We make pool fittings, with our own tooling and assembly lines, and sell to owners of above-ground pools. Many of them still vacuum by hand, and we want to offer an automatic suction cleaner that runs off the pump they already have.

1. Volume: 20,000 a year.
2. It cleans flat or gently dished vinyl-lined floors. A 5.5 m round pool should be clean after one 4-hour run.
3. Its only supply is the filter pump's suction at the skimmer: 4 to 6 m³/h, at most 22 kPa, through 10 m of hose. No electricity. It must never shut off the pump's flow, even for a moment.
4. It takes up sand, leaves and grit up to 8 mm and sends them to the pool's filter.
5. The head cleans a path at least 225 mm wide and measures no more than 300 mm across.
6. The head weighs no more than 0.8 kg without its hose, and sinks by itself.
7. It must not suck itself fast to the liner, new or worn.
8. The owner sets the path by hand, from straight to tight circles, in at least four settings that stay put.
9. It takes our 32 mm corrugated hose: 41 mm over the ribs, 34.4 mm in the valleys, 6.2 mm pitch. The head's outlet must also take a standard 38 mm pool vacuum cuff. The hose must not wind up as the cleaner turns.
10. Our pole fits on with a 1/4 in cross pin and needs a gap of 14 mm.
11. Owners lift the cleaner out by its hose; allow 40 N.
12. Duty is 4 hours a day, 120 days a season, in chlorinated water and full sun. Wearing parts last two seasons, and the owner changes them with no more than a screwdriver.

---

The only power I have is moving water. At 5 m³/h a 32 mm hose runs at 1.7 m/s, and I expect the hose to use about three quarters of the skimmer's 22 kPa. The head has to live on the rest.

**Moving without stopping the water**

A valve that snaps shut would give strong jerks. But 10 m of hose holds 8 kg of water, and stopping 8 kg from 1.7 m/s in 0.1 s takes 136 N, or 170 kPa on the hose's 804 mm². That is more than a full vacuum, and need 3 forbids the stop anyway.

A turbine with wheels keeps the flow open. A 60 mm rotor with its tips at 3 m/s turns at about 950 rpm, while 60 mm wheels at 3 m/min need 16 rpm. That is 60:1 of gearing in gritty water.

I choose a rocker: a hollow half-cylinder hung from a cross axle in the water's path. It swings 8° each way between two bumpers. Centred, it leaves a 6 mm gap at each end of a chamber about 72 mm wide. As one gap closes, the other opens to over 12 mm, so the flow never stops.

The two gaps pass 5 m³/h at 1.6 m/s, which is a head of about 1.25 kPa. On a flank of 35 x 72 mm, 38 mm below the axle, that gives 0.12 N m. At 4 m³/h it falls with the square of the flow to 0.077 N m. Axle friction is about 3.2 N x 0.2 x 3.2 mm = 2 N mm, so there is plenty in hand. I estimate 8 full swings a second, with a blow of 31 N at each end; a tank must confirm both.

The blows shake the head on 76 stiff nylon tufts, 0.5 mm filament, that all lean 15° rearward: 70 in a ring, and three on a lobe at each side of it. They slide forward more easily than back, so the shaking becomes small forward steps.

The rocker is acetal and runs directly on a 6.35 mm stainless 316 axle, through a hub 71 mm long. Pressure is only 31 / (6.35 x 71) = 0.07 MPa, so I need no bushes. The blow bends the shell beside the hub: 31 N x 36 mm over 52 x 3.4² / 6 = 100 mm³ gives 11 MPa, with the slotted ends left out. I estimate 17 MPa in those end slots. At 6 m³/h the force rises 1.2 times, to 37 N, and the slots see about 20 MPa, against some 28 that acetal endures. Loose acetal strips in the slots close the sides; water pushes them out and grit can push them back.

**Holding down, but not sticking**

A soft TPU skirt, 170 mm across inside, hangs 4 mm above the floor and draws the water low. It is slit into 30 flaps, and five front gates, 13 mm high and 18 mm wide, admit coarse dirt. Two drive tufts are left out at each gate.

If the tufts wear by 4 mm, the skirt's edge reaches the floor, yet 1,400 mm² stays open. With the jets contracting to 0.6 of that, 5 m³/h runs at 1.65 m/s, and 1.37 kPa on 0.0227 m² is 31 N. At 6 m³/h it is 45 N. I estimate 7 N when new, and 130 N before the drive tufts fold.

**Steering from the rear**

A second ring carries 80 softer tufts, 0.2 mm filament, leaning 12° round the circle. Wherever they touch, they push the head round. Lowering the whole ring would steer, but it needs three linked cams and puts the front tufts down in the way of dirt. So I screw the ring on at the front only and bend its rear.

The front tips stand 3 mm clear and the rear ones almost touch. A slider at the rear rim has a sloping groove that takes a pin on the ring from 1.2 mm above its rest to 3.6 mm below, in five positions. At an estimated 0.4 N/mm the full bend costs 1.4 N. A leaf on the slider clicks between teeth on the deck. The long slot that parts the rear rim from the deck lets the rim band spring outward, so the slider snaps in from above.

**The hose end**

A 47 mm hollow ball locks into the tower by a quarter turn, and a socket with the hose spigot snaps over it. An O-ring would add drag. The close fit, 0.25 mm all round, leaves at most 37 mm² beside a 707 mm² bore, and the leak is inward and harmless. The socket turns endlessly and tilts by about 25°.

Under 40 N the socket's lip bears on the ball at about 13.6° below its equator, which makes 170 N of normal force. At a friction of 0.2 and 22.8 mm radius the socket slips at 0.8 N m. I estimate that the bayonet's two spring catches hold to 1.7 N m, so a twisted hose shouldn't unlock it.

The same pull puts some 26 N of hoop force into about 20 mm² of lip, or 1.3 MPa. That opens it by a few hundredths of a millimetre, against 0.66 mm of overlap. Each of the ball's lugs takes 20 N: even at its tip, 20 N x 3.8 mm over 9 x 1.2² / 6 = 2.2 mm³ gives the wall behind it 35 MPa, about half of acetal's yield.

**Making it and putting it together**

At 20,000 a year each plastic piece earns its own mould, which asks for even walls and draft. The body is ASA for the sun, both rings are ASA too, the socket is PP because it must stretch over the ball, and the cuff is soft TPE. The axle is turned from rod. Hose, tufts with stainless staples, and eight stainless tapping screws are bought.

The bumpers slide in from below until they click. The rocker follows with its seals, then the axle from the side and its keeper screw. The slider snaps in from above and is set one notch from its straight end, because only there can the outer ring's pin enter the groove. Outer ring, skirt, inner ring and seven screws go on from below. Ball, socket, and cuff with hose finish the top.

For service, both rings come off separately and the bumpers pull out by a lip. The keeper screw sits 50 mm up a narrow pocket, so it needs a long, slim screwdriver. The ball and socket are changed as one unit.

There is no wiring. Air under the deck would float the head, so the ribs stop short of the chamber and a vent over each bumper leads it to the tower and hose.

**Check against the brief**

- Volume: not shown yet. Moulding and turning suit it, but a year's heads also need 1.6 million slanted holes drilled and 3.1 million tufts set; that machine time must be worked out.
- Pool in 4 hours: to be tested. At an estimated 3 m/min and a 0.2 m path it covers 24 m² about six times. Even a dish 300 mm deep falls only 300 x (100 / 2750)² = 0.4 mm within the drive ring; the climb is still to be tried.
- Suction only, flow never shut: met; one gap is always open. The top flow is still to be tested, but I expect to miss it: if the hose uses three quarters of 22 kPa at 5 m³/h, it would need about 24 kPa at 6. The head can't cure that, so I ask the buyer: may pumps above 5 m³/h use a 38 mm hose, whose cuff the spigot already takes?
- Dirt to 8 mm: to be tested. The gates and the open gap are larger, but a pebble must first push through the fine outer tufts, and leaves may bridge a gate.
- Path of 225 mm: to be tested. The tufts span 262 mm, but on the straight setting the outer ones hardly touch the floor, and 5 m³/h under a rim 25 mm high gives only 0.07 m/s there, too slow for sand. A round drive ring alone brushes 206 mm, 19 mm too little. The lobes put a drive tuft 111.5 mm out on each side: with tips spread to 6 mm that brushes 2 x (111.5 + 3) = 229 mm, and still 227 mm if they stay 4 mm thick. A tank must show that the sand loosened out there reaches the skirt, up to 28 mm further in.
- Width: met, 262 mm over the tuft tips.
- Mass: met by calculation. The pieces' volumes give about 660 g without hose, 4 g of it for the lobes and their tufts. Widening the whole disc by 25 mm instead could take it to some 780 g, too near the limit.
- Sinking: to be tested. I estimate only 0.9 N of weight in water, the price of having no ballast. If it floats, ballast must go in; the mass leaves 140 g.
- Not sticking: to be tested. The openings can't close, but wear raises the hold-down several times.
- Path settings: five, by hand, met. The leaf holds to an estimated 4.5 N, while bend and floor push the slider with only (1.4 + 3) x 1.2 / 7.4 = 0.7 N; the circles they give are to be tested.
- Hose and 38 mm cuff: met; a 40.4 mm bore grips the 41 mm ribs, and the spigot tapers from 40 to 37.6 mm.
- No winding up: to be tested. The swivel is endless, but suction of up to 5.5 kPa presses the socket on the ball with 9.5 N, and the hose must turn it.
- Pole: met, with 6.5 mm holes and a 14 mm gap.
- 40 N lift: the socket and the ball's lugs hold a straight pull by calculation; a slanting pull and the cuff's grip on spigot and hose are to be tested.
- Two seasons: to be tested. That is 28 million blows on each bumper, and 173 km for the drive tufts, whose wear isn't known; chlorine ages acetal and TPU, and sun ages acetal and PP.
- Change with a screwdriver: to be tested. The screws need only a long blade, but the bumpers' barbs are flat underneath, and the pull that frees them is not yet known.

No moulds should be ordered until a tank has shown the path, for if the lobes fall short the whole disc must grow. The hose question changes no piece of the head, so it needn't hold up the moulds, but release must wait for the buyer's answer.

design.py (build123d, millimetres) builds the pieces and their assembly, and ends with product, the parts list, where each made piece names the folder of its shop programs. Its other words: bodies: what moves as one, the first standing still; joins: how the copies of a body hold; joints: a tree, each at 0 in the pose drawn; holds_by: the pair that keeps a setting, or hand, or load; flexible: thin and springy; stops: copies that meet at the end of a range; followers: pushed along until they touch; rolls: how it runs on the floor; order: each copy with the way it comes from, and how far; show: about six seconds of the product at work; along: threaded on before the wire is fixed; pushed: stays until it is moved on; limbs: a latch, tab or flap that bends as part of its piece; yearly: how many are made in a year; spec: the ratings, loads, sizes and flows of such a product; turn: leaves its place by turning; drives: what moves each axis. Part 1 of 2:

FILE: design.py
"""Suction cleaner for above-ground pools, with an oscillator and bristle drive.

It travels toward +y. Angles round the disc count from the rear (-y) toward +x.
"""

from functools import cache
from math import cos, hypot, radians, sin, tan

from build123d import *


WALL = 2.5
DRAFT, CORE_DRAFT = 1.0, 0.6
PLAY = 0.2  # running clearance between mouldings

# Disc
DISC_R = 127
RIM_LOW, RIM_TOP = 25, 36
RIM_EDGE = 2
STEP_FOOT, STEP_TOP = (100, RIM_TOP), (93.5, 40.5)  # radius, height
CROWN = [(60, 49), (25, 53.5)]
SLOT_R, SLOT_W, SLOT_HALF = 109.5, 2.2, 106  # inner edge, width, degrees to each side
GAP_W = 5  # the slot's width where the adjuster runs

# Tower: height, half width, half length, bow of the ends, corner radius
TOWER = [
    (13, 39.6, 53.6, 4.5, 6),
    (28, 39.4, 53.2, 4.5, 6),
    (43, 39.2, 52.6, 4.5, 6),
    (58, 39.0, 51.7, 4.5, 6),
    (73, 38.7, 50.1, 4.5, 6),
    (88, 38.0, 47.4, 4.5, 6.5),
    (103, 36.6, 43.3, 4.5, 7.5),
    (118, 34.6, 38.3, 4.7, 11),
    (133, 32.2, 32.4, 5.5, 21),
]
TOWER_TOP = TOWER[-1][0]
SHOULDER, FOOT_BLEND = 2.5, 2.5
BOSS_W, BOSS_X = 14, 47.5
OUTLET_D = 48
LOCK_W, LOCK_R, LOCK_T = 9, 27, 3  # bayonet lugs
TONGUE_L, TONGUE_W, TONGUE_TIP = 11.5, 4, 1.2  # the bayonet's spring catches; tip and barb pass between a lug and the flange
TONGUE_BARB, TONGUE_BACK = 1, 50  # the barb's height, and the slope of its back in degrees

# Chamber and underside
CHAMBER_LOW = 14
CHAMBER_X, CHAMBER_Y = 39.6, 56.2
POCKET_Y, POCKET_TOP = (50, 53.8), 46  # the slot that takes a bumper's flange
WINDOW_X, POCKET_X = 31, 35
WING_X, WING_Y = 36.7, 48.2  # the room for its wings, in front of the slot's lips
EYE_X, EYE_W, EYE_H, SILL_Z = 18, 7, 3.4, 16.5  # the eyes that a bumper's barbs spring into
VENT_W, VENT_H = 4, 3  # lets the air under the deck out, over each bumper into the tower
SHROUD_R, SHROUD_LOW = 85, 26
SEAT_R = 100
RIB_T, RIB_LOW, AIR_GAP = 1.4, 33, 4
RIB_ANGLES = (0, 35, 70, 110, 145, 180, 215, 250, 290, 325)

# Screws for plastics, ST2.9, and their posts
SCREW_D, SCREW_PILOT, POST_D = 2.9, 2.3, 6
RING_SCREW_L, KEEPER_L = 9.5, 13
SCREW_ROOM = 1.1  # beyond the point: the longest screw of its tolerance doesn't bottom

# Axle and keeper
AXLE_Z = 75
AXLE_D, AXLE_L, AXLE_CHAMFER = 6.35, 94, 0.8
AXLE_HOLE, AXLE_CORE = 6.38, 5.9  # reamed for a push fit by hand, and as moulded
KEEPER_X, KEEPER_Z, KEEPER_HOLE = -42.3, 64, 3.1  # the screw goes into a cross hole in the axle

# Oscillator, seals and bumpers
SHELL_R, SHELL_T, SHELL_HALF = 33, 3.4, 33.5
SHELL_DROP, SHELL_LEG = 38, 8  # axle to the shell's centre; straight legs under it
BEAD_D, BEAD_Y = 4.4, 32
HUB_D, HUB_HALF, HUB_BORE, HUB_BLEND = 12, 35.6, 6.5, 2.5
COVE_R, COVE_DROP = 6, 11.2  # the round hollow under the hub
SEAL_R, SEAL_T, SEAL_LEG, SEAL_TRAVEL = 29.8, 2, 5, 1.5
SEAL_IN, SEAL_OUT, SEAL_SLOPE = 27.5, 36.1, 0.8  # its outer edge follows the wall's draft
SWING = 8
BUMPER_Y = BEAD_Y * cos(radians(SWING)) + (SHELL_DROP + SHELL_LEG) * sin(radians(SWING)) + BEAD_D / 2
STRIKE_Z = AXLE_Z + BEAD_Y * sin(radians(SWING)) - (SHELL_DROP + SHELL_LEG) * cos(radians(SWING))
BUMPER_LOW, BUMPER_BARB = SILL_Z + PLAY, 0.8
GRIP_W, GRIP_T, GRIP_H = 16, 2.4, 6  # the lip by which a bumper is pulled out

# Bristle rings
TUFT_D, TUFT_TIP_D, TUFT_DEPTH, TUFT_GRIP = 4, 6, 5, 0.08
OUTER_N, OUTER_R, OUTER_Z = 80, 120.5, 25.2
OUTER_SPLAY, OUTER_LEAN = 18, 12
OUTER_CLEAR, OUTER_DIP = 3, 0.67  # the front tufts stand clear of the floor; the ring slopes by these degrees, down to the rear ones
OUTER_IN, OUTER_OUT, OUTER_TOP = 115.9, 123.9, 32.8
CORE_AT = (-0.7, 0.5 - OUTER_R)  # core pocket between two tufts
PILOT = [((-0.2, 0.3, -1), 1.6), ((-0.7, 1.1, 5.1), 0.6)]  # centre and radius at each end of a tuft's cored pilot hole
EAR_R, EAR_ANGLES, EAR_D = 111.5, (112.5, 171, 247.5), 9  # three ears hold the outer ring's front
EAR_LOW, EAR_SEAT, EAR_TOP = 23.6, 26, 27.2
FLEX_Y = 37  # behind this the ring is free to bend
INNER_N, INNER_R, INNER_Z, INNER_LEAN = 80, 100, 22, 15
INNER_W, INNER_TOP, INNER_DEPTH = 7.6, 31, 7
LOBE_X, LOBE_Y, LOBE_EDGE = 114.9, (-3.4, 8.9), 3.5  # a lobe at each side of the inner ring, clear of the outer one
LOBE_TUFTS = [(105, 0), (108.25, 5.5), (111.5, 0)]  # they brush the path wider than the ring does
LEDGE_R, LEDGE_ANGLES, LEDGE_W, LEDGE_T = 91.3, (54, 144, 216, 306), 9, 2.5  # four ledges hold the inner ring
PEG_HOLES, PEG_D, PEG_DEPTH = (24, 55), 2.8, 3.4  # two empty tuft holes take pegs: the drive tufts can only lean rearward
GATES, GATE_TOP = (108, 144, 180, 216, 252), 13  # ways in for coarse dirt, through the drive tufts and the skirt
SKIRT_T, SKIRT_LOW, SKIRT_FLANGE_R = 1.5, 4, 104
FLAPS, SLIT_W, SLIT_TOP = 30, 1.2, 22
SEAT_Z = INNER_TOP + SKIRT_T

# Path adjuster
NOTCH, NOTCHES = 3.75, 5
SETTING = 1  # notches from the middle
SLIDER_HALF, SLIDER_IN, SLIDER_OUT, SLIDER_T = 11, 102.5, 115.7, 2.8
SLIDER_PLAY = 0.1  # on each face
SLIDER_LOW, RAIL_OUT = RIM_TOP + SLIDER_PLAY, SLOT_R + GAP_W - SLIDER_PLAY
TRACK_R, RAIL_H = 111.8, 2  # the cam groove's floor, and the rails along it
SAND_GAP = 1.1  # behind the follower, on the flank that it doesn't press
BARB, BARB_H, BARB_GAP = 0.8, 2.2, 10
FIN_T, FIN_IN, FIN_H = 3.4, 96.5, 10.5
TOOTH_W, TOOTH_H, TOOTH_IN, TOOTH_OUT = 3.6, 2, 96.5, 101.3
PAWL_L, PAWL_T, PAWL_TIP, PAWL_H = 17, 2.5, 1.5, 2.4
PAWL_FACE, PAWL_BAY = TOOTH_OUT + 0.3, 105.3
DETENT, NOSE_W = 1.5, 2.7  # the pawl's nose is drawn 0.3 deeper than it sits between two teeth: its preload
FOLLOWER_D, FOLLOWER_R, FOLLOWER_Z, LIFT = 5, 112.4, 29.8, 1.2  # LIFT: at the follower for each notch

# Swivel
BALL_Z, BALL_R, BALL_BORE = 159, 23.5, 30
FLANGE_R, TAB_R, TAB_W = 31.5, 39, 18
BALL_TOP, BALL_SHELL = 47, 26  # degrees up to its thrust ring, and up to the pockets between its ribs
BALL_RIBS, BALL_POCKET = 12, 11.5  # the pockets reach so far below the centre
SOCKET_R, SOCKET_MOUTH = 26.3, 8
SOCKET_LIP, SOCKET_THROAT = 6.5, 16.6
COLLAR_Z, COLLAR_H = 28, 0.3  # the low step round the spigot's foot
SOCKET_PLAY = 0.25  # the close fit is the swivel's seal, and leaves the wet ball room to swell
SOCKET_LIFT = 0.3  # with the pump off, the floating hose draws the socket up in its play
SPIGOT_ROOT_D, SPIGOT_TIP_D, SPIGOT_TOP = 40, 37.6, 68  # taper for a 38 mm (1 1/2 in) pool vacuum cuff
SPIGOT_RING_Z, SPIGOT_RING_H, SPIGOT_RING_W = 58, 0.5, 2.6  # keeps the cuff on
LUG_REACH, LUG_Z, LUG_H, LUG_T, LUG_GAP, LUG_HOLE = 39.5, 7, 16, 4.5, 14, 6.5  # for a 1/4 in pole pin
PAD_HALF = 30
TILT, TILT_TOWARD, SOCKET_TURN = 24, 130, -97

# Cuff and hose: 32 mm (1 1/4 in) pool vacuum hose
CUFF_D, CUFF_LOW, CUFF_L, CUFF_SEAT, CUFF_GRIP = 45, 35, 63, 36, 0.3
CUFF_RIB = 1.3  # two of them stand in the hose's valleys
HOSE_D, HOSE_ROOT_D, HOSE_WALL, HOSE_PITCH = 41, 34.4, 1, 6.2
HOSE_WAY = [(-37, 55, 280), (-51, 85, 304), (-67, 129, 318), (-83, 191, 314), (-87, 265, 278), (-77, 323, 217), (-63, 345, 152),
            (-54, 330, 97), (-57, 284, 62), (-72, 215, 46), (-106, 142, 47), (-153, 98, 71), (-195, 82, 98)]

SWIVEL = Location((0, 0, BALL_Z)) * Rot(0, 0, TILT_TOWARD) * Rot(0, TILT, 0) * Rot(0, 0, SOCKET_TURN) * Pos(0, 0, SOCKET_LIFT)
TRAVEL = NOTCH * (NOTCHES - 1) / 2
STEP = (FOLLOWER_R + RAIL_OUT) / 2 * sin(radians(NOTCH))
TRACK_W = FOLLOWER_D + SAND_GAP
OUTER_PLACE = Pos(0, OUTER_R, OUTER_Z) * Rot(OUTER_DIP, 0, 0) * Pos(0, -OUTER_R, -OUTER_Z)
OUTER_EDGE = OUTER_Z + (OUTER_OUT - OUTER_R) * tan(radians(OUTER_SPLAY))
OUTER_WAY = Vector(tan(radians(OUTER_LEAN)), -tan(radians(OUTER_SPLAY)), -1).normalized()
INNER_WAY = Vector(0, -tan(radians(INNER_LEAN)), -1).normalized()
FOOT = (Align.CENTER, Align.CENTER, Align.MIN)


def rear(r, angle):
    """The point at that radius and angle from the rear."""
    return r * sin(radians(angle)), -r * cos(radians(angle))


def radial(angle):
    """The upright plane through the centre at that angle from the rear: x is the radius, y the height."""
    return Plane((0, 0, 0), x_dir=(*rear(1, angle), 0), z_dir=(*rear(1, angle - 90), 0))


def slope(run, angle=DRAFT):
    return run * tan(radians(angle))


def outline(*points):
    """A closed outline; a third number rounds that corner."""
    with BuildSketch() as sketch:
        with BuildLine():
            Polyline([p[:2] for p in points], close=True)
        make_face()
        for p in points:
            if len(p) > 2:
                fillet(sketch.vertices().sort_by_distance((*p[:2], 0))[0], p[2])
    return sketch.sketch


def disc_section(wall=0.0, low=RIM_LOW):
    """Half the section of all that lies under the deck's top, or a wall's thickness under it."""
    corner = (DISC_R - wall - slope(RIM_TOP - RIM_LOW), RIM_TOP - wall)
    foot, top = [(r - wall / 4, z - wall) for r, z in (STEP_FOOT, STEP_TOP)]
    crown = [(r, z - wall) for r, z in CROWN]
    with BuildSketch() as sketch:
        with BuildLine():
            Polyline(crown[1], (0, crown[1][1]), (0, low), (DISC_R - wall + slope(RIM_LOW - low), low), corner, foot, top)
            ThreePointArc(top, *crown)
        make_face()
        for at, radius in ((corner, max(RIM_EDGE - wall, 0.5)), (foot, 3), (top, 4)):
            fillet(sketch.vertices().sort_by_distance((*at, 0))[0], radius)
    return Plane.XZ * sketch.sketch


def tower_section(z, half_w, half_l, bow, corner, wall=0.0):
    """Flat sides, bowed ends and round corners; the wall is measured level, so it grows where the ends lean in."""
    w, l = half_w - wall, half_l - wall * (1.08 if z > AXLE_Z else 1)
    with BuildSketch() as sketch:
        with BuildLine():
            for s in (1, -1):
                Line((s * w, s * (bow - l)), (s * w, s * (l - bow)))
                ThreePointArc((s * w, s * (l - bow)), (0, s * l), (-s * w, s * (l - bow)))
        make_face()
        fillet(sketch.vertices(), corner - wall)
    return Pos(0, 0, z) * sketch.sketch


def tower_room(wall):
    """The water's way up the tower, open below."""
    with BuildPart() as room:
        loft([tower_section(*row, wall) for row in TOWER])
        split(bisect_by=Plane.XY.offset(TOWER_TOP - wall), keep=Keep.BOTTOM)
    return room.part


def side_boss():
    with BuildPart() as boss:
        with BuildSketch(Plane.YZ.offset(TOWER[-1][1])):
            with BuildLine():
                foot, r = BOSS_W / 2 + slope(AXLE_Z - RIM_TOP), BOSS_W / 2
                Polyline((-r, AXLE_Z), (-foot, RIM_TOP), (foot, RIM_TOP), (r, AXLE_Z))
                ThreePointArc((r, AXLE_Z), (0, AXLE_Z + r), (-r, AXLE_Z))
            make_face()
        extrude(amount=BOSS_W + 5, dir=(1, 0, 0))
        split(bisect_by=Plane((BOSS_X, 0, AXLE_Z), z_dir=(1, 0, slope(1))), keep=Keep.BOTTOM)
        face = boss.faces().sort_by(Axis.X)[-1]
        fillet(face.edges().sort_by(Axis.Z)[1:], 2)
    return boss.part


def ear_spots(z):
    """The middle of each of the outer ring's ears, at that height on the ring."""
    return [OUTER_PLACE * Pos(*rear(EAR_R, angle), z) for angle in EAR_ANGLES]


def ledge_spots(z):
    return [Pos(*rear(LEDGE_R, angle), z) for angle in LEDGE_ANGLES]


def peg_spots(z):
    return [inner_holes()[k] * Pos(0, slope(INNER_TOP - PEG_DEPTH / 2 - INNER_Z, INNER_LEAN), z - INNER_Z) for k in PEG_HOLES]


def ring_screws():
    """Where each screw's head bears: three for the outer ring, then four for the inner one."""
    return [spot.position for spot in ear_spots(EAR_LOW) + ledge_spots(INNER_TOP - LEDGE_T)]


def underside():
    """Chamber, ribs, skirt shroud, ring seat, screw posts and pegs: all hang from the deck."""
    top = CROWN[1][1]
    with BuildPart() as part:
        rib = outline((-RIB_T / 2, RIB_LOW), (RIB_T / 2, RIB_LOW), (RIB_T / 2 + 0.2, top), (-RIB_T / 2 - 0.2, top))
        for angle in RIB_ANGLES:
            extrude(Rot(0, 0, angle) * (Plane.XZ * rib), amount=SHROUD_R - 1, dir=(*rear(1, angle), 0))
        with BuildSketch(Plane.XZ):
            add(outline((SHROUD_R - 1.6, SHROUD_LOW), (SHROUD_R - 0.3, SHROUD_LOW), (SHROUD_R + 0.1, top), (SHROUD_R - 2, top)))
        revolve(axis=Axis.Z)
        # The ribs stop short of the chamber and the shroud has two gaps, so that all air rises to the vents
        with BuildSketch(Plane.XY.offset(SHROUD_LOW)):
            RectangleRounded(2 * (CHAMBER_X + AIR_GAP), 2 * (CHAMBER_Y + AIR_GAP), 6 + AIR_GAP)
            Rectangle(2 * SEAT_R, AIR_GAP)
        extrude(amount=top - SHROUD_LOW, taper=DRAFT, mode=Mode.SUBTRACT)
        with BuildSketch(Plane.XY.offset(top)):
            RectangleRounded(2 * CHAMBER_X, 2 * CHAMBER_Y, 6)
        extrude(amount=CHAMBER_LOW - top, taper=CORE_DRAFT)
        revolve(Plane.XZ * outline((SEAT_R - 0.8, SEAT_Z), (SEAT_R + 0.8, SEAT_Z), (SEAT_R + 1.1, top), (SEAT_R - 1.1, top)), Axis.Z)
        for spots, d in ((ear_spots(EAR_SEAT) + ledge_spots(INNER_TOP), POST_D), (peg_spots(INNER_TOP - PEG_DEPTH), PEG_D)):
            with Locations(spots):
                Cone(d / 2, d / 2 + slope(top), top, align=FOOT)
        revolve(disc_section(WALL / 2, 0), Axis.Z, mode=Mode.INTERSECT)
    return part.part


def axle_hole(side, reamed=False):
    """The hole through one boss, with a lead-in; it is cored with draft, then reamed."""
    start, face = BOSS_X - 13, BOSS_X + 0.5
    near, far = (AXLE_HOLE / 2, AXLE_HOLE / 2) if reamed else (AXLE_CORE / 2, AXLE_CORE / 2 - slope(face - start, CORE_DRAFT))
    mouth = AXLE_HOLE / 2 + 1
    with BuildPart() as hole:
        revolve(outline((side * start, 0), (side * start, far), (side * (face - mouth + near), near), (side * face, mouth), (side * face, 0)), Axis.X)
    return Pos(0, 0, AXLE_Z) * hole.part


def bumper_section(front, back, inset=0.0):
    """The outline of a bumper, or of its slot: wings, neck and flange."""
    half = [(WING_X - inset, front), (WING_X - inset, WING_Y - inset), (WINDOW_X - inset, WING_Y - inset), (WINDOW_X - inset, POCKET_Y[0] + inset), (POCKET_X - inset, POCKET_Y[0] + inset), (POCKET_X - inset, back)]
    return outline(*[(-x, y) for x, y in half[::-1]], *half)


def bumper_eyes():
    """The two eyes in the chamber's front wall."""
    with BuildPart() as eyes:
        with BuildSketch(Plane.XZ.offset(-CHAMBER_Y - 1)):
            with Locations([(s * EYE_X, SILL_Z + EYE_H / 2) for s in (1, -1)]):
                Rectangle(EYE_W, EYE_H)
        extrude(amount=CHAMBER_Y + 2 - POCKET_Y[1], taper=DRAFT)
    return eyes.part


def bayonet():
    """What is added and what is cut for one lug, which turns clockwise from its notch, under a barbed tongue and up to a rib."""
    ceiling, seat, r = TOWER_TOP - WALL, LOCK_W / 2 + PLAY, OUTLET_D / 2
    with BuildPart() as catch:
        # The rib's other end stands beside the second notch, so that the lugs can't be turned the wrong way
        with BuildSketch(Plane.XY.offset(ceiling + 1)):
            Circle(LOCK_R - 0.3)
            Circle(r + 0.4, mode=Mode.SUBTRACT)
            with Locations((seat, seat + 0.5)):
                Rectangle(FLANGE_R, FLANGE_R, align=Align.MIN, mode=Mode.INTERSECT)
        extrude(amount=-LOCK_T - 1, taper=DRAFT)
        # Each tongue is a spring of 9 N/mm: two barbs let go at about 1.7 N m on the tabs, where the socket slips at 0.8 under a pull of 40 N
        low = ceiling - TONGUE_BARB
        barb = outline((-seat, ceiling + 0.5), (-seat, ceiling), (-seat - slope(TONGUE_BARB, 90 - TONGUE_BACK), low), (-seat - 1.4, low), (-seat - 4.4, ceiling), (-seat - 4.4, ceiling + 0.5))
        with BuildPart():
            extrude(Plane.XZ * barb, amount=FLANGE_R, dir=(0, 1, 0))
            Cylinder(r + TONGUE_W, TOWER_TOP, align=FOOT, mode=Mode.INTERSECT)
    with BuildPart() as relief:
        with BuildSketch(Plane.XY.offset(low)):
            Circle(r + TONGUE_W + 1)
            with Locations((1 - seat, 0)):
                Rectangle(TONGUE_L + 1, FLANGE_R, align=(Align.MAX, Align.MIN), mode=Mode.INTERSECT)
        extrude(amount=TOWER_TOP + 1 - low)
        with BuildPart(mode=Mode.SUBTRACT):
            tongue = outline((-seat, low), (-seat, ceiling + TONGUE_TIP), (-seat - TONGUE_L, TOWER_TOP), (-seat - TONGUE_L, low))
            extrude(Plane.XZ * tongue, amount=FLANGE_R, dir=(0, 1, 0))
            Cylinder(r + TONGUE_W, TOWER_TOP + 1, align=FOOT, mode=Mode.INTERSECT)
    return catch.part, relief.part


def arc_slot(width, half, ends):
    """An opening along the deck's edge, to each side of the rear, with rounded corners."""
    with BuildSketch() as sketch:
        with BuildLine():
            for r in (SLOT_R, SLOT_R + width):
                ThreePointArc(rear(r, -half), rear(r, 0), rear(r, half))
            for a in (-half, half):
                Line(rear(SLOT_R, a), rear(SLOT_R + width, a))
        make_face()
        fillet(sketch.vertices().sort_by(lambda v: hypot(v.X, v.Y))[-ends:], 1)
    return Pos(0, 0, RIM_TOP) * sketch.sketch


@cache
def make_body(reamed=True):
    with BuildPart() as body:
        # Skin: disc, tower and the two axle bosses
        revolve(disc_section(), Axis.Z)
        loft([tower_section(*row) for row in TOWER[2:]])
        fillet(body.edges(Select.NEW), FOOT_BLEND)
        fillet(body.faces().sort_by(Axis.Z)[-1].edges(), SHOULDER)
        boss = side_boss()
        add([boss, Rot(0, 0, 180) * boss])
        fillet(body.edges(Select.NEW), 1.2)
        # Hollowed from below
        revolve(disc_section(WALL, RIM_LOW - 1), Axis.Z, mode=Mode.SUBTRACT)
        add(underside())
        add(tower_room(WALL), mode=Mode.SUBTRACT)
        # A T-slot for a bumper in each end of the chamber
        for turn in (0, 180):
            loft([Location((0, 0, z), (0, 0, turn)) * bumper_section(SHELL_R, POCKET_Y[1] - d, d) for z in (CHAMBER_LOW, POCKET_TOP) for d in [slope(z - CHAMBER_LOW, CORE_DRAFT)]], ruled=True, mode=Mode.SUBTRACT)
        add([Rot(0, 0, turn) * bumper_eyes() for turn in (0, 180)], mode=Mode.SUBTRACT)
        # A vent slit behind each bumper, which covers all but its top
        with BuildSketch(Plane.XY.offset(CHAMBER_LOW)):
            Rectangle(VENT_W + 1, 2 * CHAMBER_Y + 2)
        extrude(amount=POCKET_TOP + 1 - CHAMBER_LOW, taper=DRAFT, mode=Mode.SUBTRACT)
        with Locations(ring_screws()):
            Cylinder(SCREW_PILOT / 2, RING_SCREW_L + SCREW_ROOM, align=FOOT, mode=Mode.SUBTRACT)
        # The bosses are cored out; a rib in the left one takes the keeper screw
        roof = AXLE_Z - AXLE_HOLE / 2 - WALL
        with BuildSketch(Plane.XY.offset(CHAMBER_LOW)):
            with Locations((KEEPER_X, 0), (-KEEPER_X, 0)):
                RectangleRounded(7.2, BOSS_W - 4, 2)
        extrude(amount=roof - CHAMBER_LOW, taper=CORE_DRAFT, mode=Mode.SUBTRACT)
        with BuildSketch(Plane.XY.offset(roof)):
            with Locations((KEEPER_X, 0)):
                Rectangle(7.2, POST_D)
        extrude(amount=KEEPER_Z - roof, taper=DRAFT)
        with Locations((KEEPER_X, 0, KEEPER_Z - 1)):
            Cylinder(SCREW_PILOT / 2, AXLE_Z - KEEPER_Z, align=FOOT, mode=Mode.SUBTRACT)
        add([axle_hole(side, reamed) for side in (1, -1)], mode=Mode.SUBTRACT)
        # The outlet, with the swivel's bayonet
        catch, relief = bayonet()
        add([Rot(0, 0, a) * catch for a in (0, 180)])
        add([Rot(0, 0, a) * relief for a in (0, 180)], mode=Mode.SUBTRACT)
        with BuildSketch(Plane.XY.offset(TOWER_TOP - WALL - TONGUE_BARB)):
            Circle(LOCK_R + 0.5)
            Rectangle(2 * FLANGE_R, LOCK_W + 1, mode=Mode.INTERSECT)
            Circle(OUTLET_D / 2)
        extrude(amount=WALL + 2, mode=Mode.SUBTRACT)
        # The slot that parts the rear of the rim from the deck, wider where the adjuster runs
        extrude(arc_slot(SLOT_W, SLOT_HALF, 4), amount=WALL + 1, both=True, mode=Mode.SUBTRACT)
        extrude(arc_slot(GAP_W, SLIDER_HALF + TRAVEL + 0.03, 2), amount=WALL + 1, both=True, mode=Mode.SUBTRACT)
        # Six teeth with five notches between them, and a tick for each notch
        with BuildPart(mode=Mode.PRIVATE) as tooth:
            with BuildSketch(Plane.XY.offset(RIM_TOP - 0.5)):
                with Locations((0, -(TOOTH_IN + TOOTH_OUT) / 2)):
                    SlotOverall(TOOTH_OUT - TOOTH_IN, TOOTH_W, rotation=90)
            extrude(amount=TOOTH_H + 0.5)
            fillet(tooth.edges().group_by(Axis.Z)[-1], 1)
        add([Rot(0, 0, NOTCH * (k - NOTCHES / 2)) * tooth.part for k in range(NOTCHES + 1)])
        with BuildSketch(Plane((0, -89, 41.7), x_dir=(1, 0, 0), z_dir=(0, -0.28, 1)), mode=Mode.PRIVATE) as tick:
            SlotOverall(5, 1.2, rotation=90)
        extrude([(Rot(0, 0, NOTCH * k - TRAVEL) * tick.sketch).face() for k in range(NOTCHES)], amount=0.5, both=True, mode=Mode.SUBTRACT)
    return body.part


def outer_tufts():
    return [Rot(0, 0, 360 * (k + 0.5) / OUTER_N) * Pos(0, -OUTER_R, OUTER_Z) for k in range(OUTER_N)]


def inner_holes():
    """The holes round the ring, then those in its two lobes."""
    ring = [Pos(*rear(INNER_R, 360 * (k + 0.5) / INNER_N), INNER_Z) for k in range(INNER_N)]
    return ring + [Pos(s * x, y, INNER_Z) for s in (1, -1) for x, y in LOBE_TUFTS]


def inner_tufts():
    """Two holes stay empty at each gate."""
    pitch = 360 / INNER_N
    return [place for k, place in enumerate(inner_holes()) if all(abs(pitch * (k + 0.5) - gate) > pitch for gate in GATES)]


def tuft_hole():
    """A blind drilled hole, from an outer tuft's root inward."""
    with BuildPart() as hole:
        r = TUFT_D / 2
        revolve(Plane.XZ * outline((0, 2), (r, 2), (r, -TUFT_DEPTH), (0, -TUFT_DEPTH - slope(r, 31))), Axis.Z)
    return Plane((0, 0, 0), z_dir=OUTER_WAY) * hole.part


def inner_hole(depth=INNER_DEPTH):
    """A cored hole, from an inner tuft's root inward."""
    return Solid.make_cone(TUFT_D / 2 - slope(depth, CORE_DRAFT), TUFT_D / 2 + slope(2, CORE_DRAFT), depth + 2, Plane(INNER_WAY * -depth, z_dir=INNER_WAY))


def tuft(way, depth, height, draft=0):
    along, length = Plane((0, 0, 0), z_dir=way), -height / way.Z + 2
    with BuildPart() as part:
        r = TUFT_D / 2 + TUFT_GRIP
        revolve(along * (Plane.XZ * outline((0, -depth), (r - slope(depth, draft), -depth), (r + slope(1, draft), 1), (0, 1))), Axis((0, 0, 0), way))
        for k, a in [(0, 0)] + [(1, 60 * i) for i in range(6)]:
            ends = []
            for z, spread, lock in ((0, 0.3 * TUFT_D, 0.78), (length, 0.35 * TUFT_TIP_D, 1)):
                with BuildSketch(along.offset(z), mode=Mode.PRIVATE) as end:
                    with Locations(rear(k * spread, a)):
                        RegularPolygon(lock, 5, rotation=a)
                ends.append(end.sketch)
            loft(ends, ruled=True)
        split(bisect_by=Plane.XY.offset(-height), keep=Keep.TOP)
    return part.part


def make_outer_tuft():
    return tuft(OUTER_WAY, TUFT_DEPTH - PLAY, OUTER_Z - OUTER_CLEAR)


def make_inner_tuft():
    return tuft(INNER_WAY, INNER_DEPTH, INNER_Z, CORE_DRAFT)


def make_outer_ring(drilled=True):
    """Carrier of the turning tufts. Its front is screwed to the body; its rear lies free in the rim and bends with the follower in the adjuster's groove."""
    low = OUTER_Z + slope(OUTER_IN - OUTER_R, OUTER_SPLAY)
    with BuildPart() as ring:
        revolve(Plane.XZ * outline((OUTER_IN + 0.1, low), (OUTER_OUT, OUTER_EDGE), (OUTER_OUT - 0.1, OUTER_TOP - 0.6), (OUTER_OUT - 0.5, OUTER_TOP), (OUTER_IN + 0.1, OUTER_TOP), (OUTER_IN, EAR_TOP)), Axis.Z)
        # The follower stands on a pad
        face, back = RAIL_OUT + 0.6, OUTER_IN + 0.5
        extrude(radial(0) * outline((back, EAR_LOW + 1), (face + 0.2, EAR_LOW + 1), (face, FOLLOWER_Z), (face + 0.1, OUTER_TOP), (back, OUTER_TOP)), amount=FOLLOWER_D, both=True)
        with BuildSketch(Plane.XZ.offset(FOLLOWER_R)):
            with Locations((0, FOLLOWER_Z)):
                Circle(FOLLOWER_D / 2)
        extrude(amount=OUTER_IN - FOLLOWER_R)
        chamfer(ring.edges().filter_by(GeomType.CIRCLE).sort_by_distance((0, -FOLLOWER_R, FOLLOWER_Z))[0], 0.3)
        # Each ear has a cup that centres it on its post
        with BuildPart(mode=Mode.PRIVATE) as ear:
            with BuildSketch(Plane.XY.offset(EAR_TOP)):
                Circle(EAR_D / 2)
                Rectangle(EAR_D, back - EAR_R, align=(Align.CENTER, Align.MAX))
            extrude(amount=EAR_LOW - EAR_TOP, taper=DRAFT)
            hole, cup = SCREW_D / 2 + PLAY, POST_D / 2 + PLAY / 2
            revolve(Plane.XZ * outline((0, EAR_LOW), (hole, EAR_LOW), (hole, EAR_SEAT), (cup, EAR_SEAT), (cup + 0.4, EAR_TOP), (0, EAR_TOP)), Axis.Z, mode=Mode.SUBTRACT)
        add([Rot(0, 0, angle) * Pos(0, -EAR_R) * ear.part for angle in EAR_ANGLES])
        # Cored from above between the tufts
        with BuildPart(mode=Mode.PRIVATE) as pocket:
            with BuildSketch(Plane.XY.offset(OUTER_TOP)):
                with Locations(CORE_AT):
                    RectangleRounded(2.6, 4.8, 0.8)
            extrude(amount=OUTER_Z + 2.4 - OUTER_TOP, taper=3)
        add([Rot(0, 0, 360 * k / OUTER_N) * pocket.part for k in range(OUTER_N)], mode=Mode.SUBTRACT)
        # The mould leaves an upright pilot, which the slanted drill takes away
        hole = tuft_hole() if drilled else Solid.make_loft([Wire.make_circle(r, Plane(at)) for at, r in PILOT])
        add([place * hole for place in outer_tufts()], mode=Mode.SUBTRACT)
    return ring.part


def make_inner_ring():
    """Carrier of the drive tufts, screwed to the body by four ledges; holes and walls all lean along the mould's pull."""
    r_in, r_out = INNER_R - INNER_W / 2, INNER_R + INNER_W / 2
    level = lambda h: Pos(0, slope(h, INNER_LEAN), INNER_Z + h)
    with BuildPart() as ring:
        for r, mode, way in ((r_out, Mode.ADD, -1), (r_in, Mode.SUBTRACT, 1)):
            loft([level(h) * Face(Wire.make_circle(r + way * slope(h))) for h in (0, INNER_TOP - INNER_Z)], mode=mode)
        for s in (1, -1):
            loft([level(h) * outline((s * INNER_R, LOBE_Y[0] + d), (s * (LOBE_X - d), LOBE_Y[0] + d, LOBE_EDGE), (s * (LOBE_X - d), LOBE_Y[1] - d, LOBE_EDGE), (s * INNER_R, LOBE_Y[1] - d))
                  for h in (0, INNER_TOP - INNER_Z) for d in [slope(h)]], ruled=True)
        for angle, spot in zip(LEDGE_ANGLES, ledge_spots(INNER_TOP - LEDGE_T / 2)):
            with BuildSketch(mode=Mode.PRIVATE) as ledge:
                with Locations((0, POST_D / 2 + 0.5)):
                    RectangleRounded(LEDGE_W, INNER_R - LEDGE_R + 2, 2.5, align=(Align.CENTER, Align.MAX))
                Circle(SCREW_D / 2 + 0.45, mode=Mode.SUBTRACT)
            extrude(spot * Pos(0, -slope(LEDGE_T / 2, INNER_LEAN), -LEDGE_T / 2) * Rot(0, 0, angle) * ledge.sketch, amount=LEDGE_T / -INNER_WAY.Z, dir=-INNER_WAY)
        blind, through = inner_hole(), inner_hole(INNER_DEPTH + 4)
        add([place * (through if k in PEG_HOLES else blind) for k, place in enumerate(inner_holes())], mode=Mode.SUBTRACT)
    return ring.part


def skirt_openings():
    """The slits between the skirt's flaps, and the gates, where a flap is cut short."""
    pitch = 360 / FLAPS
    with BuildPart() as openings:
        slit = outline((-SLIT_W / 2 - 0.1, 0), (SLIT_W / 2 + 0.1, 0), (SLIT_W / 2 - 0.1, SLIT_TOP, 0.45), (0.1 - SLIT_W / 2, SLIT_TOP, 0.45))
        for k in range(FLAPS):
            extrude(Rot(0, 0, pitch * (k + 0.5)) * (Plane.XZ.offset(SHROUD_R - 2) * slit), amount=6)
        gate = outline((SHROUD_R - 1.5, 0), (SHROUD_R + 3.5, 0), (SHROUD_R + 3.5, GATE_TOP), (SHROUD_R - 1.5, GATE_TOP))
        for angle in GATES:
            revolve(radial(angle - pitch / 2) * gate, Axis.Z, pitch)
    return openings.part


def make_skirt():
    """Soft curtain that draws the water close over the floor. Its flaps fold inward over dirt and under high suction, and its gates and slits never shut."""
    r = SHROUD_R + 0.2
    with BuildPart() as skirt:
        revolve(Plane.XZ * outline((r - 0.3, SKIRT_LOW), (r + SKIRT_T - 0.5, SKIRT_LOW), (r + SKIRT_T, INNER_TOP, 0.5), (SKIRT_FLANGE_R, INNER_TOP), (SKIRT_FLANGE_R, SEAT_Z), (r, SEAT_Z, 1)), Axis.Z)
        add(skirt_openings(), mode=Mode.SUBTRACT)
        # The flange hangs on the posts and pegs, and lies unsqueezed between the inner ring and its seat
        for spots, d in ((ledge_spots(INNER_TOP), POST_D), (peg_spots(INNER_TOP), PEG_D)):
            with Locations(spots):
                Cylinder(d / 2 + 2 * PLAY, SKIRT_T, align=FOOT, mode=Mode.SUBTRACT)
    return skirt.part


def arch(r_in, r_out, leg, flare=0):
    """An upturned U about the shell's centre, across the axle; its legs may flare by some degrees."""
    knee = lambda r, s: (s * r * cos(radians(flare)), r * sin(radians(flare)) - SHELL_DROP)
    foot = lambda r, s: (s * (r + slope(leg, flare)), -SHELL_DROP - leg)
    with BuildSketch() as sketch:
        with BuildLine():
            for r in (r_in, r_out):
                ThreePointArc(knee(r, -1), (0, r - SHELL_DROP), knee(r, 1))
            for s in (1, -1):
                Polyline(knee(r_in, s), foot(r_in, s), foot(r_out, s), knee(r_out, s))
        make_face()
    return sketch.sketch


def make_oscillator(drilled=True):
    """Half-cylinder that the flow rocks, with a seal slot in each end. Acetal: its long hub is the bearing on the fixed axle."""
    slot_in, slot_out = SEAL_R - SEAL_T / 2 - PLAY, SEAL_R + SEAL_T / 2 + PLAY
    floor, hub = SEAL_IN - SEAL_TRAVEL, HUB_D / 2
    with BuildPart() as shell:
        with BuildSketch(Plane.YZ) as section:
            add(arch(SHELL_R - SHELL_T, SHELL_R, SHELL_LEG, flare=2))
            with Locations([(s * BEAD_Y, -SHELL_DROP - SHELL_LEG) for s in (1, -1)]):
                Circle(BEAD_D / 2)
            Circle(hub)
            add(outline((-hub, 0), (-hub - 0.1, -7), (hub + 0.1, -7), (hub, 0)))
            fillet([section.vertices().sort_by_distance((s * hub, SHELL_R - SHELL_DROP, 0))[0] for s in (1, -1)], HUB_BLEND)
        extrude(amount=SHELL_HALF, both=True)
        Cylinder(hub - 0.5, 2 * HUB_HALF, rotation=(0, 90, 0))
        # A round cove under the hub keeps the wall even
        half = floor - 2.2
        revolve(Pos(0, 0, -COVE_DROP) * outline((-half, 0), (0.3 - half, COVE_R, 1.5), (half - 0.3, COVE_R, 1.5), (half, 0)), Axis((0, 0, -COVE_DROP), (1, 0, 0)), mode=Mode.SUBTRACT)
        for s in (1, -1):
            end = Plane.YZ.offset(s * SHELL_HALF)
            # The inner lip stands at the crown and round each tip; between them the water gets behind the seal
            with BuildSketch(end):
                add(arch(slot_in - 1.5, SHELL_R - 1, SHELL_LEG - 1))
                with Locations((20, -SHELL_DROP + 15), (-20, -SHELL_DROP + 15)):
                    Rectangle(30, 32, mode=Mode.SUBTRACT)
            extrude(amount=-s * (SHELL_HALF - floor + 2))
            extrude(end * arch(slot_in, slot_out, SEAL_LEG + PLAY), amount=SHELL_HALF - floor, dir=(-s, 0, 0), mode=Mode.SUBTRACT)
        # The bore is cored with draft from both ends, then drilled true
        mouth, waist = (HUB_BORE / 2, HUB_BORE / 2) if drilled else (HUB_BORE / 2 - 0.1, HUB_BORE / 2 - 0.5)
        lead = HUB_BORE / 2 + 0.5 - mouth
        bore = outline((-HUB_HALF, 0), (-HUB_HALF, mouth + lead), (lead - HUB_HALF, mouth), (0, waist), (HUB_HALF - lead, mouth), (HUB_HALF, mouth + lead), (HUB_HALF, 0))
        revolve(bore, Axis.X, mode=Mode.SUBTRACT)
    return shell.part


def make_side_seal():
    """Arc-shaped strip that the water presses out against the chamber's wall."""
    with BuildPart() as seal:
        depth = SEAL_OUT - SEAL_IN + 1
        loft([Plane.YZ.offset(SEAL_IN + x) * arch(SEAL_R - SEAL_T / 2 + d, SEAL_R + SEAL_T / 2 - d, SEAL_LEG - d) for x, d in ((0, 0), (depth, slope(depth, CORE_DRAFT)))])
        split(bisect_by=Plane((SEAL_OUT, 0, SEAL_R - SHELL_DROP), z_dir=(1, 0, slope(1, SEAL_SLOPE))), keep=Keep.BOTTOM)
    return seal.part


def make_impact_bumper():
    """Hollow polyurethane buffer as wide as the chamber. Its flange slides up the T-slot, with the slot's draft, until two barbs spring into their eyes."""
    face, back = BUMPER_Y - slope(STRIKE_Z - CHAMBER_LOW, CORE_DRAFT), POCKET_Y[1]
    with BuildPart() as bumper:
        sections = []
        for z, lead_in in ((BUMPER_LOW, 0), (POCKET_TOP - 2, 0), (POCKET_TOP, 0.6)):
            d = slope(z - CHAMBER_LOW, CORE_DRAFT) + lead_in
            sections.append(Pos(0, 0, z) * bumper_section(face + d, back - d, PLAY + d))
        loft(sections, ruled=True)
        barb = outline((back - 1, BUMPER_LOW), (back + BUMPER_BARB, BUMPER_LOW), (back + BUMPER_BARB, BUMPER_LOW + 0.6), (back - 1, BUMPER_LOW + 5.5))
        for s in (1, -1):
            extrude(Plane.YZ.offset(s * EYE_X) * barb, amount=EYE_W / 2 - 0.6, both=True)
        with BuildSketch(Plane.XY.offset(BUMPER_LOW)):
            with Locations((0, face + 4)):
                RectangleRounded(GRIP_W, GRIP_T, 1)
        extrude(amount=-GRIP_H, taper=DRAFT)
        with BuildSketch(Plane.XY.offset(POCKET_TOP)):
            with Locations((0, (face + back) / 2 + 0.3)), GridLocations(14.4, 0, 4, 1):
                RectangleRounded(11.8, back - face - 6, 1.2)
            with Locations([(s * (WINDOW_X + 1), (face + WING_Y) / 2) for s in (1, -1)]):
                RectangleRounded(4, 3.4, 1)
        extrude(amount=BUMPER_LOW + WALL - POCKET_TOP, taper=DRAFT, mode=Mode.SUBTRACT)
        with BuildSketch(Plane.XY.offset(POCKET_TOP)):
            Rectangle(VENT_W, 2 * CHAMBER_Y)
        extrude(amount=1 - VENT_H, taper=DRAFT, mode=Mode.SUBTRACT)
    return bumper.part


def make_axle():
    """Pushed by hand through both bosses; the keeper screw in its cross hole stops it turning and walking out."""
    with BuildPart() as axle:
        Cylinder(AXLE_D / 2, AXLE_L)
        chamfer(axle.edges().filter_by(GeomType.CIRCLE), AXLE_CHAMFER)
        with Locations((0, 0, KEEPER_X)):
            Cylinder(KEEPER_HOLE / 2, 2 * AXLE_D, rotation=(0, 90, 0), mode=Mode.SUBTRACT)
    return axle.part


def tapping_screw(length):
    r = SCREW_D / 2
    with BuildPart() as screw:
        revolve(Plane.XZ * outline((0, -length), (0.3, -length), (r, 2.3 - length), (r, 0), (2.75, 0), (2.75, 1.4), (1.8, 2.4), (0, 2.4)), Axis.Z)
        with BuildSketch(Plane.XY.offset(2.4)):
            Rectangle(2.8, 0.7)
            Rectangle(0.7, 2.8)
        extrude(amount=-1.4, mode=Mode.SUBTRACT)
    return screw.part


def make_keeper_screw():
    return tapping_screw(KEEPER_L)


def make_ring_screw():
    return tapping_screw(RING_SCREW_L)


def track(start, end, under=0.0):
    """Points along the cam groove's upper flank, or so far under it, between two places measured from the fin.
    There is no backlash: in the first four notches the ring's spring and the floor press the follower against the upper flank,
    and in the fifth the groove steps up by its gap, so that the ring's spring presses it on the lower one."""
    rest = (OUTER_PLACE * Pos(0, -FOLLOWER_R, FOLLOWER_Z)).position.Z + FOLLOWER_D / 2 * hypot(1, LIFT / STEP) + 0.03
    places = [start, *(x for x in (-STEP * (SETTING + 1), -STEP * SETTING) if start < x < end), end]
    return [(x, rest + LIFT * notch + SAND_GAP * min(max(notch, 0), 1) - under) for x in places for notch in [-x / STEP - SETTING]]


def cam_groove():
    """The groove, and the hollows between three pads above it. The follower comes up through a gap in the lower rail, at the notch where the ring lies at rest."""
    end = rear(SLIDER_OUT, SLIDER_HALF)[0]
    with BuildPart() as groove:
        with BuildSketch(Plane.XZ):
            add(outline(*track(-end, end, TRACK_W), *track(-end, end)[::-1]))
            with Locations((-STEP * SETTING, CHAMBER_LOW)):
                Rectangle(FOLLOWER_D + 3 * PLAY, FOLLOWER_Z - FOLLOWER_D / 2 - CHAMBER_LOW, align=(Align.CENTER, Align.MIN))
            for a, b in ((6 - end, -1.2), (1.2, end - 3)):
                add(outline(*track(a, b, -RAIL_H), (b, SLIDER_LOW), (a, SLIDER_LOW)))
        extrude(amount=DISC_R)
        Cylinder(TRACK_R, 3 * RIM_TOP, mode=Mode.SUBTRACT)
    return groove.part


def make_ring_adjuster():
    """Slider snapped into the slot: its pawl clicks between the teeth, and a sloping groove under the deck raises or lowers the outer ring's rear."""
    low, web, catch = SLIDER_LOW, SLOT_R + SLIDER_PLAY, RIM_TOP - WALL - SLIDER_PLAY
    top, half = low + SLIDER_T, rear(RAIL_OUT, SLIDER_HALF)[0]
    with BuildPart() as slider:
        # The plate rests on both edges of the slot; under it, a barbed web runs on the deck's edge and three pads on the rim band's
        section = outline((SLIDER_IN, low), (web, low), (web, catch), (SLOT_R - BARB, catch), (SLOT_R - BARB, catch - 0.4), (web, catch - BARB_H), (web + 0.2, CHAMBER_LOW),
                          (RAIL_OUT, CHAMBER_LOW), (RAIL_OUT, low), (SLIDER_OUT, low), (SLIDER_OUT - 0.1, top + 0.2, 1.5), (SLIDER_IN, top - 0.4, 0.8))
        revolve(radial(-SLIDER_HALF) * section, Axis.Z, 2 * SLIDER_HALF)
        add(cam_groove(), mode=Mode.SUBTRACT)
        end = half + 2
        below = outline(*track(0.6 - half, half - 0.6, TRACK_W + RAIL_H), (half - 0.1, catch - BARB_H), (half, low), (end, low), (end, 0), (-end, 0), (-end, low), (-half, low), (0.1 - half, catch - BARB_H))
        extrude(Plane.XZ * below, amount=DISC_R, dir=(0, -1, 0), mode=Mode.SUBTRACT)
        # The barb stays at each end only
        with BuildSketch(Plane.XY.offset(catch)):
            Circle(web)
            Rectangle(2 * BARB_GAP, 2 * DISC_R, mode=Mode.INTERSECT)
        extrude(amount=-BARB_H, mode=Mode.SUBTRACT)
        # The plate's inner edge: blunt corners, and a bay for the pawl
        flank = NOSE_W / 2 + PAWL_FACE + DETENT - TOOTH_OUT
        with BuildSketch(Plane.XY.offset(low)):
            for s in (1, -1):
                add(outline((s * (PAWL_L + 0.5), -100), (s * end, -100), (s * end, -108)))
            add(outline((-PAWL_L, -100), (-PAWL_L, -PAWL_BAY), (flank + 1.2, -PAWL_BAY), (flank + 1.2, -100)))
        extrude(amount=SLIDER_T + 1, mode=Mode.SUBTRACT)
        # The pawl is a tapered leaf with a nose under the fin; it takes about 4.5 N to leave a notch
        face, nose = -PAWL_FACE, DETENT - TOOTH_OUT
        pawl = outline((-PAWL_L - 1, face - PAWL_T), (flank, face - PAWL_TIP), (flank, face), (NOSE_W / 2, nose), (-NOSE_W / 2, nose), (-flank, face), (-PAWL_L - 1, face))
        extrude(Pos(0, 0, low) * pawl, amount=PAWL_H, dir=(0, 0, 1))
        with BuildPart(mode=Mode.PRIVATE) as fin:
            under = low + PAWL_H + 1
            side = outline((SLOT_R + 3, top - 1), (SLOT_R + 3, top), (99.5, RIM_TOP + FIN_H + 1.5, 2), (FIN_IN, under + 1), (FIN_IN, under), (PAWL_BAY, under), (PAWL_BAY, top - 1))
            extrude(radial(0) * side, amount=FIN_T, both=True)
            taper = outline((-FIN_T / 2, low), (FIN_T / 2, low), (FIN_T / 2 - 0.6, low + FIN_H + 2), (0.6 - FIN_T / 2, low + FIN_H + 2))
            extrude(Plane.XZ * taper, amount=DISC_R, both=True, mode=Mode.INTERSECT)
        add(fin.part)
    return slider.part


def on_ball(latitude):
    return BALL_R * cos(radians(latitude)), BALL_R * sin(radians(latitude))


def make_swivel_ball():
    """Hollow ball on a flange; two tabs turn its bayonet lugs under the tower's top."""
    base, neck, plug = TOWER_TOP - BALL_Z, 17.4, OUTLET_D / 2 - PLAY
    low, bore, rim = base - WALL - LOCK_T - 1.2, BALL_BORE / 2, on_ball(BALL_SHELL)[1]
    with BuildPart() as ball:
        with BuildSketch(Plane.XZ):
            with BuildLine():
                Polyline(on_ball(-41), (neck, base + 9.2), (neck + 1, base + 7.8), (26.5, base + 6.2), (27.8, base + 4.2), (FLANGE_R, base + 1.5), (FLANGE_R, base), (plug, base), (plug, low + 0.6), (plug - 0.6, low),
                         (plug - 2.4, low), (plug - 2.6, base + 3.6), (bore, base + 5.6), (bore, base + 8), (bore + 0.4, on_ball(BALL_TOP)[1]), on_ball(BALL_TOP))
                ThreePointArc(on_ball(BALL_TOP), on_ball(0), on_ball(-41))
            make_face()
        revolve(axis=Axis.Z)
        # Suction seats the socket high up, on the ribs and on the bore's end; the pockets keep the wall even and take the grit
        with BuildPart(mode=Mode.PRIVATE) as pockets:
            revolve(Plane.XZ * outline((bore + 1.9, BALL_R), (bore + 2.3, -BALL_POCKET), (bore + 3.5, -BALL_POCKET), (BALL_R - 3.3, -4), (BALL_R - 3.1, rim), (BALL_R, rim), (BALL_R, BALL_R)), Axis.Z)
            rib = Plane.XZ * outline((-1, -BALL_POCKET), (1, -BALL_POCKET), (0.65, BALL_R), (-0.65, BALL_R))
            for k in range(BALL_RIBS // 2):
                extrude(Rot(0, 0, 360 * (k + 0.5) / BALL_RIBS) * rib, amount=FLANGE_R, both=True, mode=Mode.SUBTRACT)
        add(pockets.part, mode=Mode.SUBTRACT)
        with BuildSketch(Plane.XY.offset(base - WALL - PLAY)):  # bayonet lugs
            Circle(LOCK_R)
            Rectangle(LOCK_W, 2 * FLANGE_R, mode=Mode.INTERSECT)
            Circle(plug - 1, mode=Mode.SUBTRACT)
        extrude(amount=-LOCK_T)
        with BuildPart(mode=Mode.PRIVATE) as groove:  # keeps the flange's wall even
            revolve(Plane.XZ * outline((plug, base), (plug + 4.2, base), (plug + 1.8, base + 3), (plug + 0.1, base + 3.8)), Axis.Z)
            Box(LOCK_W + 0.6, 2 * TAB_R, 2 * TAB_R, mode=Mode.SUBTRACT)
        add(groove.part, mode=Mode.SUBTRACT)
        with BuildSketch(Plane.XY.offset(low)):  # over the lugs, a flute in the plug does so
            RectangleRounded(LOCK_W - 3, 2 * (plug - 1.2), 1)
        extrude(amount=base + 4.2 - low, taper=CORE_DRAFT, mode=Mode.SUBTRACT)
        with BuildPart(mode=Mode.PRIVATE) as tab:
            with BuildSketch(Plane.XY.offset(base)):
                with Locations((0, TAB_R - 7.5)):
                    Ellipse(TAB_W / 2, 7.5)
            extrude(amount=3.6)
            fillet(tab.edges().group_by(Axis.Z)[-1], 1.2)
        add([Rot(0, 0, a) * tab.part for a in (0, 180)])
        with Locations([(0, s * (TAB_R - 6.5), base + 12.2) for s in (1, -1)]):
            Sphere(10, mode=Mode.SUBTRACT)
    return ball.part


def spigot_r(z):
    return (SPIGOT_ROOT_D + (SPIGOT_TIP_D - SPIGOT_ROOT_D) * (z - 17) / (SPIGOT_TOP - 17)) / 2


def spigot_ring(less=0.0):
    """The ring on the spigot, from its upper foot down."""
    return [(spigot_r(SPIGOT_RING_Z + SPIGOT_RING_W * k) + h - less, SPIGOT_RING_Z + SPIGOT_RING_W * k) for k, h in ((0.5, 0), (0.08, SPIGOT_RING_H), (-0.08, SPIGOT_RING_H), (-0.5, 0))]


def make_swivel_socket(drilled=True):
    """Snaps over the ball; carries the hose spigot and the pole lugs."""
    seat = BALL_R + SOCKET_PLAY
    lip, throat, foot = (seat ** 2 - SOCKET_LIP ** 2) ** 0.5, SOCKET_THROAT, spigot_r(17) + COLLAR_H
    root = (SOCKET_R ** 2 - foot ** 2) ** 0.5
    with BuildPart() as socket:
        with BuildSketch(Plane.XZ):
            with BuildLine():
                Polyline((SOCKET_R, 0), (SOCKET_R + 0.1, -SOCKET_MOUTH), (seat + 0.5, -SOCKET_MOUTH), (lip, -SOCKET_LIP))
                RadiusArc((lip, -SOCKET_LIP), (throat, (seat ** 2 - throat ** 2) ** 0.5), -seat)
                Polyline((throat, (seat ** 2 - throat ** 2) ** 0.5), (throat - 0.5, SPIGOT_TOP), (spigot_r(SPIGOT_TOP) - 0.8, SPIGOT_TOP), (spigot_r(SPIGOT_TOP - 1.5), SPIGOT_TOP - 1.5),
                         *spigot_ring(), (spigot_r(COLLAR_Z), COLLAR_Z), (spigot_r(COLLAR_Z) + COLLAR_H, COLLAR_Z), (foot, root))
                RadiusArc((foot, root), (SOCKET_R, 0), SOCKET_R)
            make_face()
        revolve(axis=Axis.Z)
        # Witness line down the side away from the lugs
        with BuildSketch(Plane.XZ):
            with BuildLine():
                edge = SOCKET_R + 0.2
                Polyline((-edge, 0), (-edge - 0.1, 0.5 - SOCKET_MOUTH), (1 - SOCKET_R, 0.5 - SOCKET_MOUTH), (1 - SOCKET_R, 0), (-23.2, 10), (-foot, root - 1), (-foot - 0.1, root + 0.2))
                RadiusArc((-foot - 0.1, root + 0.2), (-edge, 0), -edge)
            make_face()
        extrude(amount=0.3, both=True)
        # The lugs stand on a pad
        pad = outline((SOCKET_R - 1, -SOCKET_MOUTH), (SOCKET_R + 0.15, -SOCKET_MOUTH), (SOCKET_R + 0.3, LUG_Z), (SOCKET_R - 3.5, LUG_Z + 5), (SOCKET_R - 2.5, LUG_Z))
        revolve(radial(90 - PAD_HALF) * pad, Axis.Z, 2 * PAD_HALF)
        with BuildPart(mode=Mode.PRIVATE) as lug:
            with BuildSketch(Plane.XZ):
                SlotCenterToCenter(LUG_REACH, LUG_H)
            extrude(amount=LUG_T / 2, both=True)
            fillet(lug.faces().filter_by(Axis.Y).edges(), 1.2)
            t, lean = LUG_T / 2 - 0.05, slope(LUG_H)
            extrude(Plane.YZ * outline((t, 0), (t - lean, LUG_H), (lean - t, LUG_H), (-t, 0), (lean - t, -LUG_H), (t - lean, -LUG_H)), amount=LUG_REACH, both=True, mode=Mode.INTERSECT)
            if drilled:
                with Locations((LUG_REACH / 2, 0, 0)):
                    Cylinder(LUG_HOLE / 2, 2 * LUG_T, rotation=(90, 0, 0), mode=Mode.SUBTRACT)
        with BuildPart(mode=Mode.PRIVATE) as lugs:
            add([Pos(LUG_REACH / 2, s * (LUG_GAP + LUG_T) / 2, LUG_Z) * lug.part for s in (1, -1)])
            Sphere(seat + 1, mode=Mode.SUBTRACT)
            Cylinder(seat + 1, 20, align=(Align.CENTER, Align.CENTER, Align.MAX), mode=Mode.SUBTRACT)
        add(lugs.part)
    return socket.part

def make_cuff():
    """Soft sleeve: its taper grips the spigot and its ring, and its upper bore the hose's first ribs."""
    r, hose, stop = CUFF_D / 2, HOSE_D / 2 - CUFF_GRIP, HOSE_ROOT_D / 2 - HOSE_WALL
    taper = lambda z: spigot_r(CUFF_LOW + z) - CUFF_GRIP
    ribs = [(hose - h, CUFF_SEAT + HOSE_PITCH * (k + share)) for k in (2, 1) for share, h in ((0.8, 0), (0.64, CUFF_RIB), (0.36, CUFF_RIB), (0.2, 0))]
    groove = [(at, z - CUFF_LOW) for at, z in spigot_ring(CUFF_GRIP)]
    with BuildPart() as cuff:
        revolve(Plane.XZ * outline((taper(0) + 0.8, 0), (r - 0.3, 0, 0.8), (r + 0.3, CUFF_L), (hose + 1, CUFF_L), (hose + 0.1, CUFF_L - 2), *ribs, (hose - 0.1, CUFF_SEAT), (stop, CUFF_SEAT),
                                   (stop, CUFF_SEAT - 2), (taper(CUFF_SEAT - 2), CUFF_SEAT - 2), *groove, (taper(2), 2)), Axis.Z)
    return cuff.part


def make_hose():
    start, mouth = [(SWIVEL * Pos(0, 0, CUFF_LOW + z)).position for z in (CUFF_SEAT, CUFF_L)]
    straight, last = (mouth - start).normalized(), (Vector(HOSE_WAY[-1]) - Vector(HOSE_WAY[-2])).normalized()
    held, free = CUFF_L - CUFF_SEAT, Edge.make_spline([mouth, *HOSE_WAY], tangents=[straight, last], scale=False)
    ribs = int((held + free.length) / HOSE_PITCH)

    def tube(rib):
        """Rings along the hose, at the given shares of each pitch and radii; it ends on a crest."""
        rings, across = [], SWIVEL.x_axis.direction
        for run, r in [(HOSE_PITCH * (k + share), r) for k in range(ribs + 1) for share, r in rib if k + share <= ribs]:
            u = (run - held) / free.length
            at, way = (start + straight * run, straight) if u <= 0 else (free @ u, free % u)
            across = (across - way * across.dot(way)).normalized()
            rings.append(Wire.make_circle(r, Plane(at, x_dir=across, z_dir=way)))
        return rings

    crest, root = HOSE_D / 2, HOSE_ROOT_D / 2
    skin = tube([(0, crest), (0.17, crest - 0.4), (0.3, crest - 1.3), (0.5, root), (0.7, crest - 1.3), (0.83, crest - 0.4)])
    bore = tube([(0, crest - HOSE_WALL), (0.5, root - HOSE_WALL)])
    with BuildPart() as hose:
        walls = [face for rings in (skin, bore) for face in Shell.make_loft(rings, ruled=True).faces()]
        add(Solid(Shell([*walls, *(Face(skin[k], [bore[k]]) for k in (0, -1))])))
    return hose.part


if __name__ == "__main__":
    seal, bumper, outer_tuft, inner_tuft, ring_screw = make_side_seal(), make_impact_bumper(), make_outer_tuft(), make_inner_tuft(), make_ring_screw()
    assembly = Compound(children=[
        Location() * make_body(),  # Body-1
        OUTER_PLACE * make_outer_ring(),  # Outer ring-1
        *[OUTER_PLACE * place * outer_tuft for place in outer_tufts()],  # Outer tuft
        Location() * make_inner_ring(),  # Inner ring-1
        *[place * inner_tuft for place in inner_tufts()],  # Inner tuft
        Location() * make_skirt(),  # Skirt-1
        *[Location(at, (180, 0, 0)) * ring_screw for at in ring_screws()],  # Ring screw
        *[Location((0, 0, 0), (0, 0, a)) * bumper for a in (0, 180)],  # Impact bumper
        Location((0, 0, AXLE_Z)) * make_oscillator(),  # Oscillator-1
        *[Location((0, 0, AXLE_Z), (0, 0, a)) * seal for a in (0, 180)],  # Side seal
        Location((0, 0, AXLE_Z), (0, 90, 0)) * make_axle(),  # Axle-1
        Location((KEEPER_X, 0, KEEPER_Z), (180, 0, 0)) * make_keeper_screw(),  # Keeper screw-1
        Location((0, 0, 0), (0, 0, NOTCH * SETTING)) * make_ring_adjuster(),  # Ring adjuster-1
        Location((0, 0, BALL_Z)) * make_swivel_ball(),  # Swivel ball-1
        SWIVEL * make_swivel_socket(),  # Swivel socket-1
        SWIVEL * Pos(0, 0, CUFF_LOW) * make_cuff(),  # Cuff-1
        Location() * make_hose(),  # Hose-1
    ])

GREY, BLACK = "#aeb3b6 plastic", "#202024 plastic"
OUTER = [f"Outer tuft-{k + 1}" for k in range(OUTER_N)]
INNER = [f"Inner tuft-{k + 1}" for k in range(len(inner_tufts()))]
SCREWS = [f"Ring screw-{k + 1}" for k in range(len(ring_screws()))]
ADJUST = [-TRAVEL - NOTCH * SETTING, TRAVEL - NOTCH * SETTING]
UPRIGHT = (16.3, -18.6)
DOWN, SPIGOT_WAY = [0, 0, -1], list(SWIVEL.z_axis.direction)
product = {
    "name": "Suction pool cleaner with bristle drive",
    "yearly": 20000,
    "pieces": {
        "Body": {"folder": "body", "material": "ASA", "finish": GREY},
        "Outer ring": {"folder": "outer_ring", "material": "ASA", "finish": BLACK},
        "Inner ring": {"folder": "inner_ring", "material": "ASA", "finish": BLACK},
        "Skirt": {"folder": "skirt", "material": "TPU", "finish": BLACK},
        "Impact bumper": {"folder": "impact_bumper", "material": "TPU", "finish": BLACK},
        "Oscillator": {"folder": "oscillator", "material": "acetal (POM)", "finish": BLACK},
        "Side seal": {"folder": "side_seal", "material": "acetal (POM)", "finish": "white plastic"},
        "Axle": {"folder": "axle", "material": "stainless steel 316", "finish": "stainless steel"},
        "Ring adjuster": {"folder": "ring_adjuster", "material": "acetal (POM)", "finish": BLACK},
        "Swivel ball": {"folder": "swivel_ball", "material": "acetal (POM)", "finish": BLACK},
        "Swivel socket": {"folder": "swivel_socket", "material": "PP", "finish": BLACK},
        "Cuff": {"folder": "cuff", "material": "TPE", "finish": "#b9b8c0 plastic"},
        "Keeper screw": {"bought": "TAPPING 2.9x13", "material": "stainless steel 316", "finish": "stainless steel"},
        "Ring screw": {"bought": "TAPPING 2.9x9.5", "material": "stainless steel 316", "finish": "stainless steel"},
        "Outer tuft": {"bought": "nylon 6.12 brush filament 0.2, tuft of 4 x 29 with 316 staple", "material": "PA6", "finish": "#121214 plastic", "grams": 0.3, "flexible": True},
        "Inner tuft": {"bought": "nylon 6.12 brush filament 0.5, tuft of 4 x 30 with 316 staple", "material": "PA6", "finish": "#121214 plastic", "grams": 0.3, "flexible": True},
        "Hose": {"bought": "pool vacuum hose 32 mm, corrugated PE", "material": "LDPE", "finish": "#707278 plastic", "grams": 150, "flexible": True},
    },
    "bodies": {
        "head": [],
        "oscillator": ["Oscillator-1"],
        "right seal": ["Side seal-1"],
        "left seal": ["Side seal-2"],
        "adjuster": ["Ring adjuster-1"],
        "swivel": ["Swivel socket-1", "Cuff-1", "Hose-1"],
    },
    "joins": [
        ["Impact bumper-1", "Body-1", "snap"],
        ["Impact bumper-2", "Body-1", "snap"],
        ["Ring adjuster-1", "Body-1", "snap"],
        ["Swivel ball-1", "Body-1", "snap"],  # a bayonet with two spring catches
        ["Swivel socket-1", "Swivel ball-1", "snap"],  # pressed over the ball at the works; the swivel is changed as a whole
        ["Cuff-1", "Swivel socket-1", "snap"],
        ["Hose-1", "Cuff-1", "snap"],
        *[[name, "Outer ring-1", "press"] for name in OUTER],
        *[[name, "Inner ring-1", "press"] for name in INNER],
    ],
